**Hand-over after the visit to the distribution-board builder**

The customer mounts three modular devices side by side on a rail and joins the same pole of all three with wire loops. The loops are slow to fit and fill the cable clamps. He wants a fork-type comb busbar: one insulated link with three forks that slide under the loosened terminal screws. It is used at one fixed length and never cut. He needs 100,000 a year.

**Terminals (given)**
- Three M5 screws, 35.6 mm apart, each up to 0.3 mm out of place. Heads are 9 mm across, tightened to 2 N m.
- Each opening is 12 mm wide. With the screw backed off, 2 mm is free between head and clamping plate.
- The screw axis lies 7 mm behind the housing face, with another 7 mm free beyond it.
- A terminal of another pole sits midway between each pair.

**Room outside the housings**
- At most 90 mm long, and 16 mm out from the housing face.
- At most 1 mm behind the plane of the clamping plate, where the cables enter, and 4 mm in front of it.
- At most 20 g.

**Duty**
- 85 A continuous at 500 V AC, 50 Hz, in a closed indoor board with 40 °C air. The feed may come in at one end and all leave at the other.
- At most 1.5 W lost in the bar at 85 A, because the board is tightly packed.

**Safety**
- Finger-safe (IP20) once fitted with all three forks in use.
- Insulation in flame class V-0.
- Fitters tug at these bars. The insulation must stay on under a 20 N pull away from the terminals, anywhere along its length, at 80 °C.

**Design reasoning**

**What the terminals leave me**

The bar has to do three things: carry 85 A from one end to the other, survive the screws, and keep its insulation on when somebody pulls it. The screw sets the clamping load. At 2 N m, with a torque factor of 0.2, an M5 screw presses with 2 / (0.2 × 0.005) = 2,000 N.

The room outside the housings is a band 5 mm thick, from 1 mm behind the clamping plane to 4 mm in front. A conductor lying flat, folded over at the forks, would need its whole width in that direction. At the 10.5 mm I arrive at below, that is far outside the band. So the conductor stands on edge, in line with the forks, and a narrow trough covers it with its mouth toward the housings.

**One strip for spine, necks and forks**

I make the conductor in one piece, so there are no joints between forks and spine to heat up. ETP copper suits the current. The strip thickness is squeezed from both sides. A 2 mm strip has no play in the 2 mm gap under the screw head, and it takes the bar to about 22 g. So I try 1.5 mm with a spine 10.5 mm high, 15.75 mm² in section. Between the outer necks it has 0.0175 × 71.2 / 15.75 = 0.08 mΩ. I estimate 0.056 mΩ more for necks and forks. At 85 A that is 85² × 0.000136 = 0.98 W cold, and about 1.2 W with the copper near 85 °C. The same outline in 1 mm strip would lose about 1.8 W, over the limit.

Each neck is 5 mm wide, 7.5 mm², about the same as its fork's two prongs together. The feeding neck runs at 85 / 7.5 = 11 A/mm². That is high for a long bar, but the neck is short and has a terminal on one side and the wide spine on the other to take its heat.

The slot is 6 mm wide, so an M5 shank has 0.5 mm of play each way. That covers 0.3 mm of screw error and 0.2 mm of my own pitch error. The fork is 11 mm wide, which gives the same 0.5 mm a side in the 12 mm opening. Round prong tips lead it in.

After its edges are rounded by 0.3 mm, the fork offers the 9 mm head about 20 mm². The pressure is 2,000 / 20 = 100 MPa. Annealed copper can yield below that stress. Half-hard copper, at 180 MPa or more, holds.

**Keeping clear of the cables**

The trough comes out 4 mm thick. If forks and spine lay in one plane, its back would stand 2 − 0.75 = 1.25 mm behind the clamping plane, over the cable entry. I therefore joggle each neck by 0.69 mm. The trough now reaches 0.56 mm behind the plane and 3.44 mm in front. The joggle is two 18° bends of 1.2 mm inside radius, 0.8 of the strip thickness. It ends below the screw head, so the head clamps on flat copper.

The joggle starts inside the trough's mouth. With straight walls, the neck would foul the back wall by 0.07 mm at the rim. I thin the wall from 1.05 mm to 0.8 mm over the last millimetre, which leaves 0.18 mm of clearance.

**A sleeve that cannot be pulled off**

An extruded sleeve would need two end caps, and those are two more things to come off. Moulding the plastic round the copper means loading a comb for every shot and sealing the tool on three bent necks. I choose a separate injection-moulded trough with closed ends, into which the comb snaps. At 100,000 a year it earns its own mould.

The pocket is too narrow for moving cores, so any catch must strip off a plain blade. That limits the undercut to 0.25 mm with a 45° holding face. A catch this shallow holds only if the walls are stiff where it sits, so I put it low and close to the end walls. Two pairs of barbs, 2.5 mm wide, close into two windows in the spine, each 4.5 × 1.5 mm.

The windows could lie outside the outer necks, clear of the current. With a 2.25 mm web beyond each, the sleeve would then be about 92 mm long, over the 90 mm allowed. I put them under the outer necks instead. There the current has 5.6 mm² above the window and 3.4 mm² below it, more in total than the neck. The spine runs 1 mm past each outer neck, which leaves 2.35 mm of copper beyond the window.

The barbs stand on ribs that close in slightly toward the floor because of the mould's draft. A full-height spine would press them apart right at the root of the walls. I cut the spine's lower corners away, 3 mm high, so the ribs touch only the 2.25 mm web under each window. Elsewhere the spine has 0.08 mm a side at the floor, and about 0.3 mm at each end for heat and tolerance.

The plastic is a heat-resistant PC-ABS in a V-0 grade. Polyamide would snap well too, but it takes up water and softens, and the hold depends on wall stiffness.

**What the two tools ask for**

The comb comes from a progressive die. One thickness throughout suits it, as do webs and prongs of at least 1.5 thicknesses (2.25 mm) and outline corners of 0.75 mm. All three slots are punched in one stroke to hold the pitch. The combs lie across the strip, so the joggle bends cross the rolling direction. Tumbling takes the burrs off the clamped faces. The stones must be too large to enter the windows, because the barbs need square edges there.

The sleeve's mould parts at the rim. The blade is 13.8 mm deep, about 1.7 mm thick at its tip and 1.0 mm between the barbs. Draft is 0.5°. The cavity leaves first, so the walls are free to spread when a stripper plate pushes the rim. Walls are 1.05 mm and the floor is 0.9 mm.

Nothing is bought in, as the screws belong to the devices.

**Putting it together**

The sleeve stands in a nest, mouth up. The comb is held by its slots, joggle toward the back, and pressed straight down on the spine between the necks until both ends snap. Then come a gauge for pitch and fork flatness, an insulation test and packing.

**Check against the brief**

- Fit on the terminals: met. The prongs reach 5.7 mm past the screw axis, with 7 mm free. The slot bottom meets the screw while the rim is still 0.5 mm from the housing.
- Length: met, 81 mm against 90.
- Distance out from the housing: met, 14.7 + 0.5 = 15.2 mm against 16. If misplaced screws stop the slots by their sides, it is 15.7 mm at most.
- Band round the clamping plane: met, 0.56 mm behind and 3.44 mm in front. The sleeve's play of up to 0.18 mm keeps it inside.
- Mass: met, about 14 g of copper and 3 g of plastic, 17 g against 20.
- Clamping at 2 N m: met, 100 MPa on half-hard copper.
- Loss: about 1.2 W against 1.5, to be confirmed by measurement.
- 85 A in 40 °C air: temperature rise to be tested.
- 500 V: the plastic over the spine is solid and at least 0.9 mm thick. Withstand is to be tested.
- Finger-safe once fitted: met. A 12 mm test finger cannot enter the gap at the rim, which is 1 mm at most. A fork left unused needs a separate cover.
- Flame class V-0: met, provided the grade is rated V-0 at the rim's 0.8 mm.
- 20 N pull: to be tested. I estimate 38 N at one end, at 80 °C and the loosest fit.
- 100,000 a year: both pieces suit dedicated tools.

Two weak spots remain. The hold depends on the window edges. If they wear to a 0.2 mm radius, my estimate for the worst case falls to 29 N, and at 0.3 mm to 19 N, below the target, so the punch needs watching. It must be reground before the edges reach 0.2 mm.

The open mouth also leaves short insulation distances. At the back of each neck, live copper is only about 1 mm from the outside of the rim. The device housings have to complete that barrier, and this must be checked on each device type before release. An open terminal midway gives no such barrier, so from the top of the spine to its screw head I want 5.5 mm. Necks just long enough for the joggle would leave 20.1 − 10.5 − 4.5 = 5.1 mm. I therefore set forks and rim 1.2 mm further from the spine: 20.1 + 1.2 − 10.5 − 4.5 − 2 × 0.3 = 5.7 mm, even with the screws of both poles out of place. The extra length costs 2 × 0.0175 × 1.2 / 7.5 = 0.006 mΩ, or 0.05 W warm, and about half a gram, all counted above.

design.py (build123d, millimetres) builds the pieces and their assembly, and ends with product, the parts list, where each made piece names the folder of its shop programs. Its other words: joins: how the copies of a body hold; order: each copy with the way it comes from, and how far; stands: false if it is held, hung or bolted down; mounted: what a wall, door or bench holds; part_of: the larger machine; yearly: how many are made in a year; spec: the ratings, loads, sizes and flows of such a product; tools: tool points with their payload.

FILE: design.py
from math import cos, radians, sin, tan

from build123d import *


# Comb; heights are taken from the spine's lower edge
STRIP = 1.5  # half-hard copper, bare
FORKS, PITCH = 3, 2 * 17.8
FORK_W, SLOT_W = 11, 6
NECK_W = 5
NECK_Z, EYE_Z, TIP_Z = 15.2, 21.8, 27  # foot of the shoulders, centre of the screw, tips of the prongs
SPINE_H, SPINE_END = 10.5, 1  # height for a nominal 16 mm2, and run past the outer necks
PUNCH_R, EDGE_R = 0.75, 0.3  # corners of the outline, tumbled edges round the forks
JOGGLE, JOGGLE_FLAT = 18, 1.6  # angle, straight between the two bends
BEND_R = 1.2
WINDOW_L, WINDOW_H = 4.5, 1.5  # a window for the barbs under each outer neck
WINDOW_PITCH, WINDOW_Z = 69, 5.25  # between their centres, and their lower edges
RELIEF_H = 3  # the corners under the windows are cut away, so that nothing wedges the walls at the floor

# Sleeve
SLEEVE_L, SLEEVE_W, SLEEVE_H = 81, 4, 14.7  # length and width at the rim
RIM, DRAFT = 0.8, 0.5
CORNER_R, BOTTOM_R = 1.2, 1  # upright corners, lower edges
WALL, FLOOR, MOUTH_H = 1.05, 0.9, 1  # the wall tapers to the rim over MOUTH_H and clears the joggles
POCKET_R, INSIDE_R = 0.5, 0.2  # the pocket's upright corners, and round its floor
RIB_W = 2.5  # a pair of ribs at each window, where the end wall stiffens the sides
BARB, BARB_LAND, BARB_R = 0.25, 0.2, 0.1  # reach into the window (as much as strips off a core), tip, rounding
LEAD_ANGLE, HOLD_ANGLE = 15, 45  # the barb's upper and lower faces, from upright

SPINE_L = (FORKS - 1) * PITCH + NECK_W + 2 * SPINE_END
PRONG_W = (FORK_W - SLOT_W) / 2
MID_R = BEND_R + STRIP / 2
BEND_H = MID_R * sin(radians(JOGGLE))
JOGGLE_Z = NECK_Z - 1.5 * BEND_H - JOGGLE_FLAT * cos(radians(JOGGLE))  # the upper bend is centred on NECK_Z


def comb_outline():
    """The comb's broad face: a spine with three necks and forks."""
    tip = TIP_Z - PRONG_W / 2
    with BuildSketch(mode=Mode.PRIVATE) as fork:
        with BuildLine():
            RadiusArc((0, EYE_Z - SLOT_W / 2), (SLOT_W / 2, EYE_Z), -SLOT_W / 2)
            Line((SLOT_W / 2, EYE_Z), (SLOT_W / 2, tip))
            RadiusArc((SLOT_W / 2, tip), (FORK_W / 2, tip), PRONG_W / 2)
            Line((FORK_W / 2, tip), (FORK_W / 2, EYE_Z))
            TangentArc((FORK_W / 2, EYE_Z), (NECK_W / 2, NECK_Z), tangent=(0, -1))
            Polyline((NECK_W / 2, NECK_Z), (NECK_W / 2, 0), (0, 0))
            mirror(about=Plane.YZ)
        make_face()
    with BuildSketch(mode=Mode.PRIVATE) as outline:
        Rectangle(SPINE_L, SPINE_H, align=(Align.CENTER, Align.MIN))
        chamfer(outline.vertices().group_by(Axis.Y)[-1], SPINE_END)
        with GridLocations(PITCH, 0, FORKS, 1):
            add(fork.sketch)
        with GridLocations(SPINE_L, 0, 2, 1):
            Rectangle(SPINE_L - WINDOW_PITCH + WINDOW_L, 2 * RELIEF_H, mode=Mode.SUBTRACT)
        fillet(outline.vertices().filter_by_position(Axis.Y, -1, NECK_Z + 0.1), PUNCH_R)
    return outline.sketch


def make_comb():
    with BuildPart() as comb:
        with BuildSketch(Plane.XZ):
            add(comb_outline())
        extrude(amount=2 * STRIP, both=True)
        # The joggle sets the forks back from the spine.
        with BuildSketch(Plane.YZ):
            with BuildLine():
                spine = Line((0, -1), (0, JOGGLE_Z))
                lower = JernArc(spine @ 1, spine % 1, MID_R, -JOGGLE)
                slope = PolarLine(lower @ 1, JOGGLE_FLAT, 90 - JOGGLE)
                upper = JernArc(slope @ 1, slope % 1, MID_R, JOGGLE)
                PolarLine(upper @ 1, TIP_Z, 90)
                offset(amount=STRIP / 2)
            make_face()
        extrude(amount=SPINE_L, both=True, mode=Mode.INTERSECT)
        forks = comb.faces().filter_by(Axis.Y).filter_by_position(Axis.Z, NECK_Z, TIP_Z)
        fillet(forks.edges().filter_by_position(Axis.Z, NECK_Z + 1, TIP_Z + 1), EDGE_R)
        with BuildSketch(Plane.XZ):
            with Locations((0, WINDOW_Z + WINDOW_H / 2)), GridLocations(WINDOW_PITCH, 0, 2, 1):
                SlotOverall(WINDOW_L, WINDOW_H)
        extrude(amount=STRIP, both=True, mode=Mode.SUBTRACT)
    return comb.part


def rib_pair():
    """Two facing ribs that lie on the spine; the walls spring apart and the barbs close into its window."""
    root, crest, tip = SLEEVE_W / 2 - WALL, STRIP / 2, STRIP / 2 - BARB
    foot = crest - WINDOW_Z * tan(radians(DRAFT))
    nose = WINDOW_Z + BARB / tan(radians(HOLD_ANGLE))
    top = nose + BARB_LAND + (root - tip) / tan(radians(LEAD_ANGLE))
    with BuildPart(mode=Mode.PRIVATE) as ribs:
        with BuildSketch(Plane.YZ) as profile:
            Polygon((0, 0), (0, -INSIDE_R), (root, -INSIDE_R), (root, top), (tip, nose + BARB_LAND), (tip, nose),
                    (crest, WINDOW_Z), (foot, 0), align=None)
            fillet(profile.vertices().sort_by_distance((foot, 0))[0], INSIDE_R)
            fillet(profile.vertices().filter_by_position(Axis.Y, WINDOW_Z - BARB_R, top - BARB_R), BARB_R)
        extrude(amount=RIB_W / 2, both=True)
        draft(ribs.faces().filter_by(Axis.X), Plane.XY.offset(top), DRAFT)
        mirror(about=Plane.XZ)
    return ribs.part


def make_sleeve():
    with BuildPart() as sleeve:
        with BuildSketch(Plane.XY.offset(SLEEVE_H)):
            RectangleRounded(SLEEVE_L, SLEEVE_W, CORNER_R)
        extrude(amount=-SLEEVE_H, taper=DRAFT)
        fillet(sleeve.edges().group_by(Axis.Z)[0], BOTTOM_R)
        with BuildSketch(Plane.XY.offset(SLEEVE_H)):
            RectangleRounded(SLEEVE_L - 2 * WALL, SLEEVE_W - 2 * WALL, POCKET_R)
        extrude(amount=FLOOR - SLEEVE_H, taper=DRAFT, mode=Mode.SUBTRACT)
        fillet(sleeve.edges(Select.LAST).group_by(Axis.Z)[0], INSIDE_R)
        rim = sleeve.faces().sort_by(Axis.Z)[-1]
        chamfer(rim.inner_wires()[0].edges(), WALL - RIM, MOUTH_H, reference=rim)
        with Locations((0, 0, FLOOR)), GridLocations(WINDOW_PITCH, 0, 2, 1):
            add(rib_pair())
    return sleeve.part


if __name__ == "__main__":
    assembly = Compound(children=[
        Location() * make_sleeve(),  # Sleeve-1
        Location((0, 0, FLOOR)) * make_comb(),  # Comb-1
    ])

product = {
    "name": "Single-pole comb busbar with three forks",
    "yearly": 100000,
    "pieces": {
        "Sleeve": {"folder": "sleeve", "material": "PC-ABS V0", "finish": "#cbcbc9 plastic"},  # heat-resistant grade
        "Comb": {"folder": "comb", "material": "copper ETP", "finish": "copper"},
    },
    "joins": [["Comb-1", "Sleeve-1", "snap"]],
    "order": [{"put": ["Sleeve-1"]}, {"put": ["Comb-1"], "from": [0, 0, 1], "travel": SLEEVE_H + 2}],
    "stands": False,
    "mounted": ["Comb-1"],  # by the devices' three terminal screws
    "part_of": "distribution board",
    "spec": {
        "volts": 500, "amps": 85, "hz": 50, "watts_lost": 1.2, "grams": 17,
        "ka": 15,  # only behind an upstream fuse or current-limiting breaker
        "ip": 20,  # only once the devices cover the bare forks
        "size": [(FORKS - 1) * PITCH + FORK_W, SLEEVE_W, FLOOR + TIP_Z],
        "mates": [["Comb-1", "comb fork"]],  # a fork at every second module only
        "swap": {"pull": [0, 0, -1], "grip": "Sleeve-1", "live": False, "tools": True},
        "loads": [{"on": "Sleeve-1", "newtons": 20, "way": [0, 0, -1]}],
    },
}
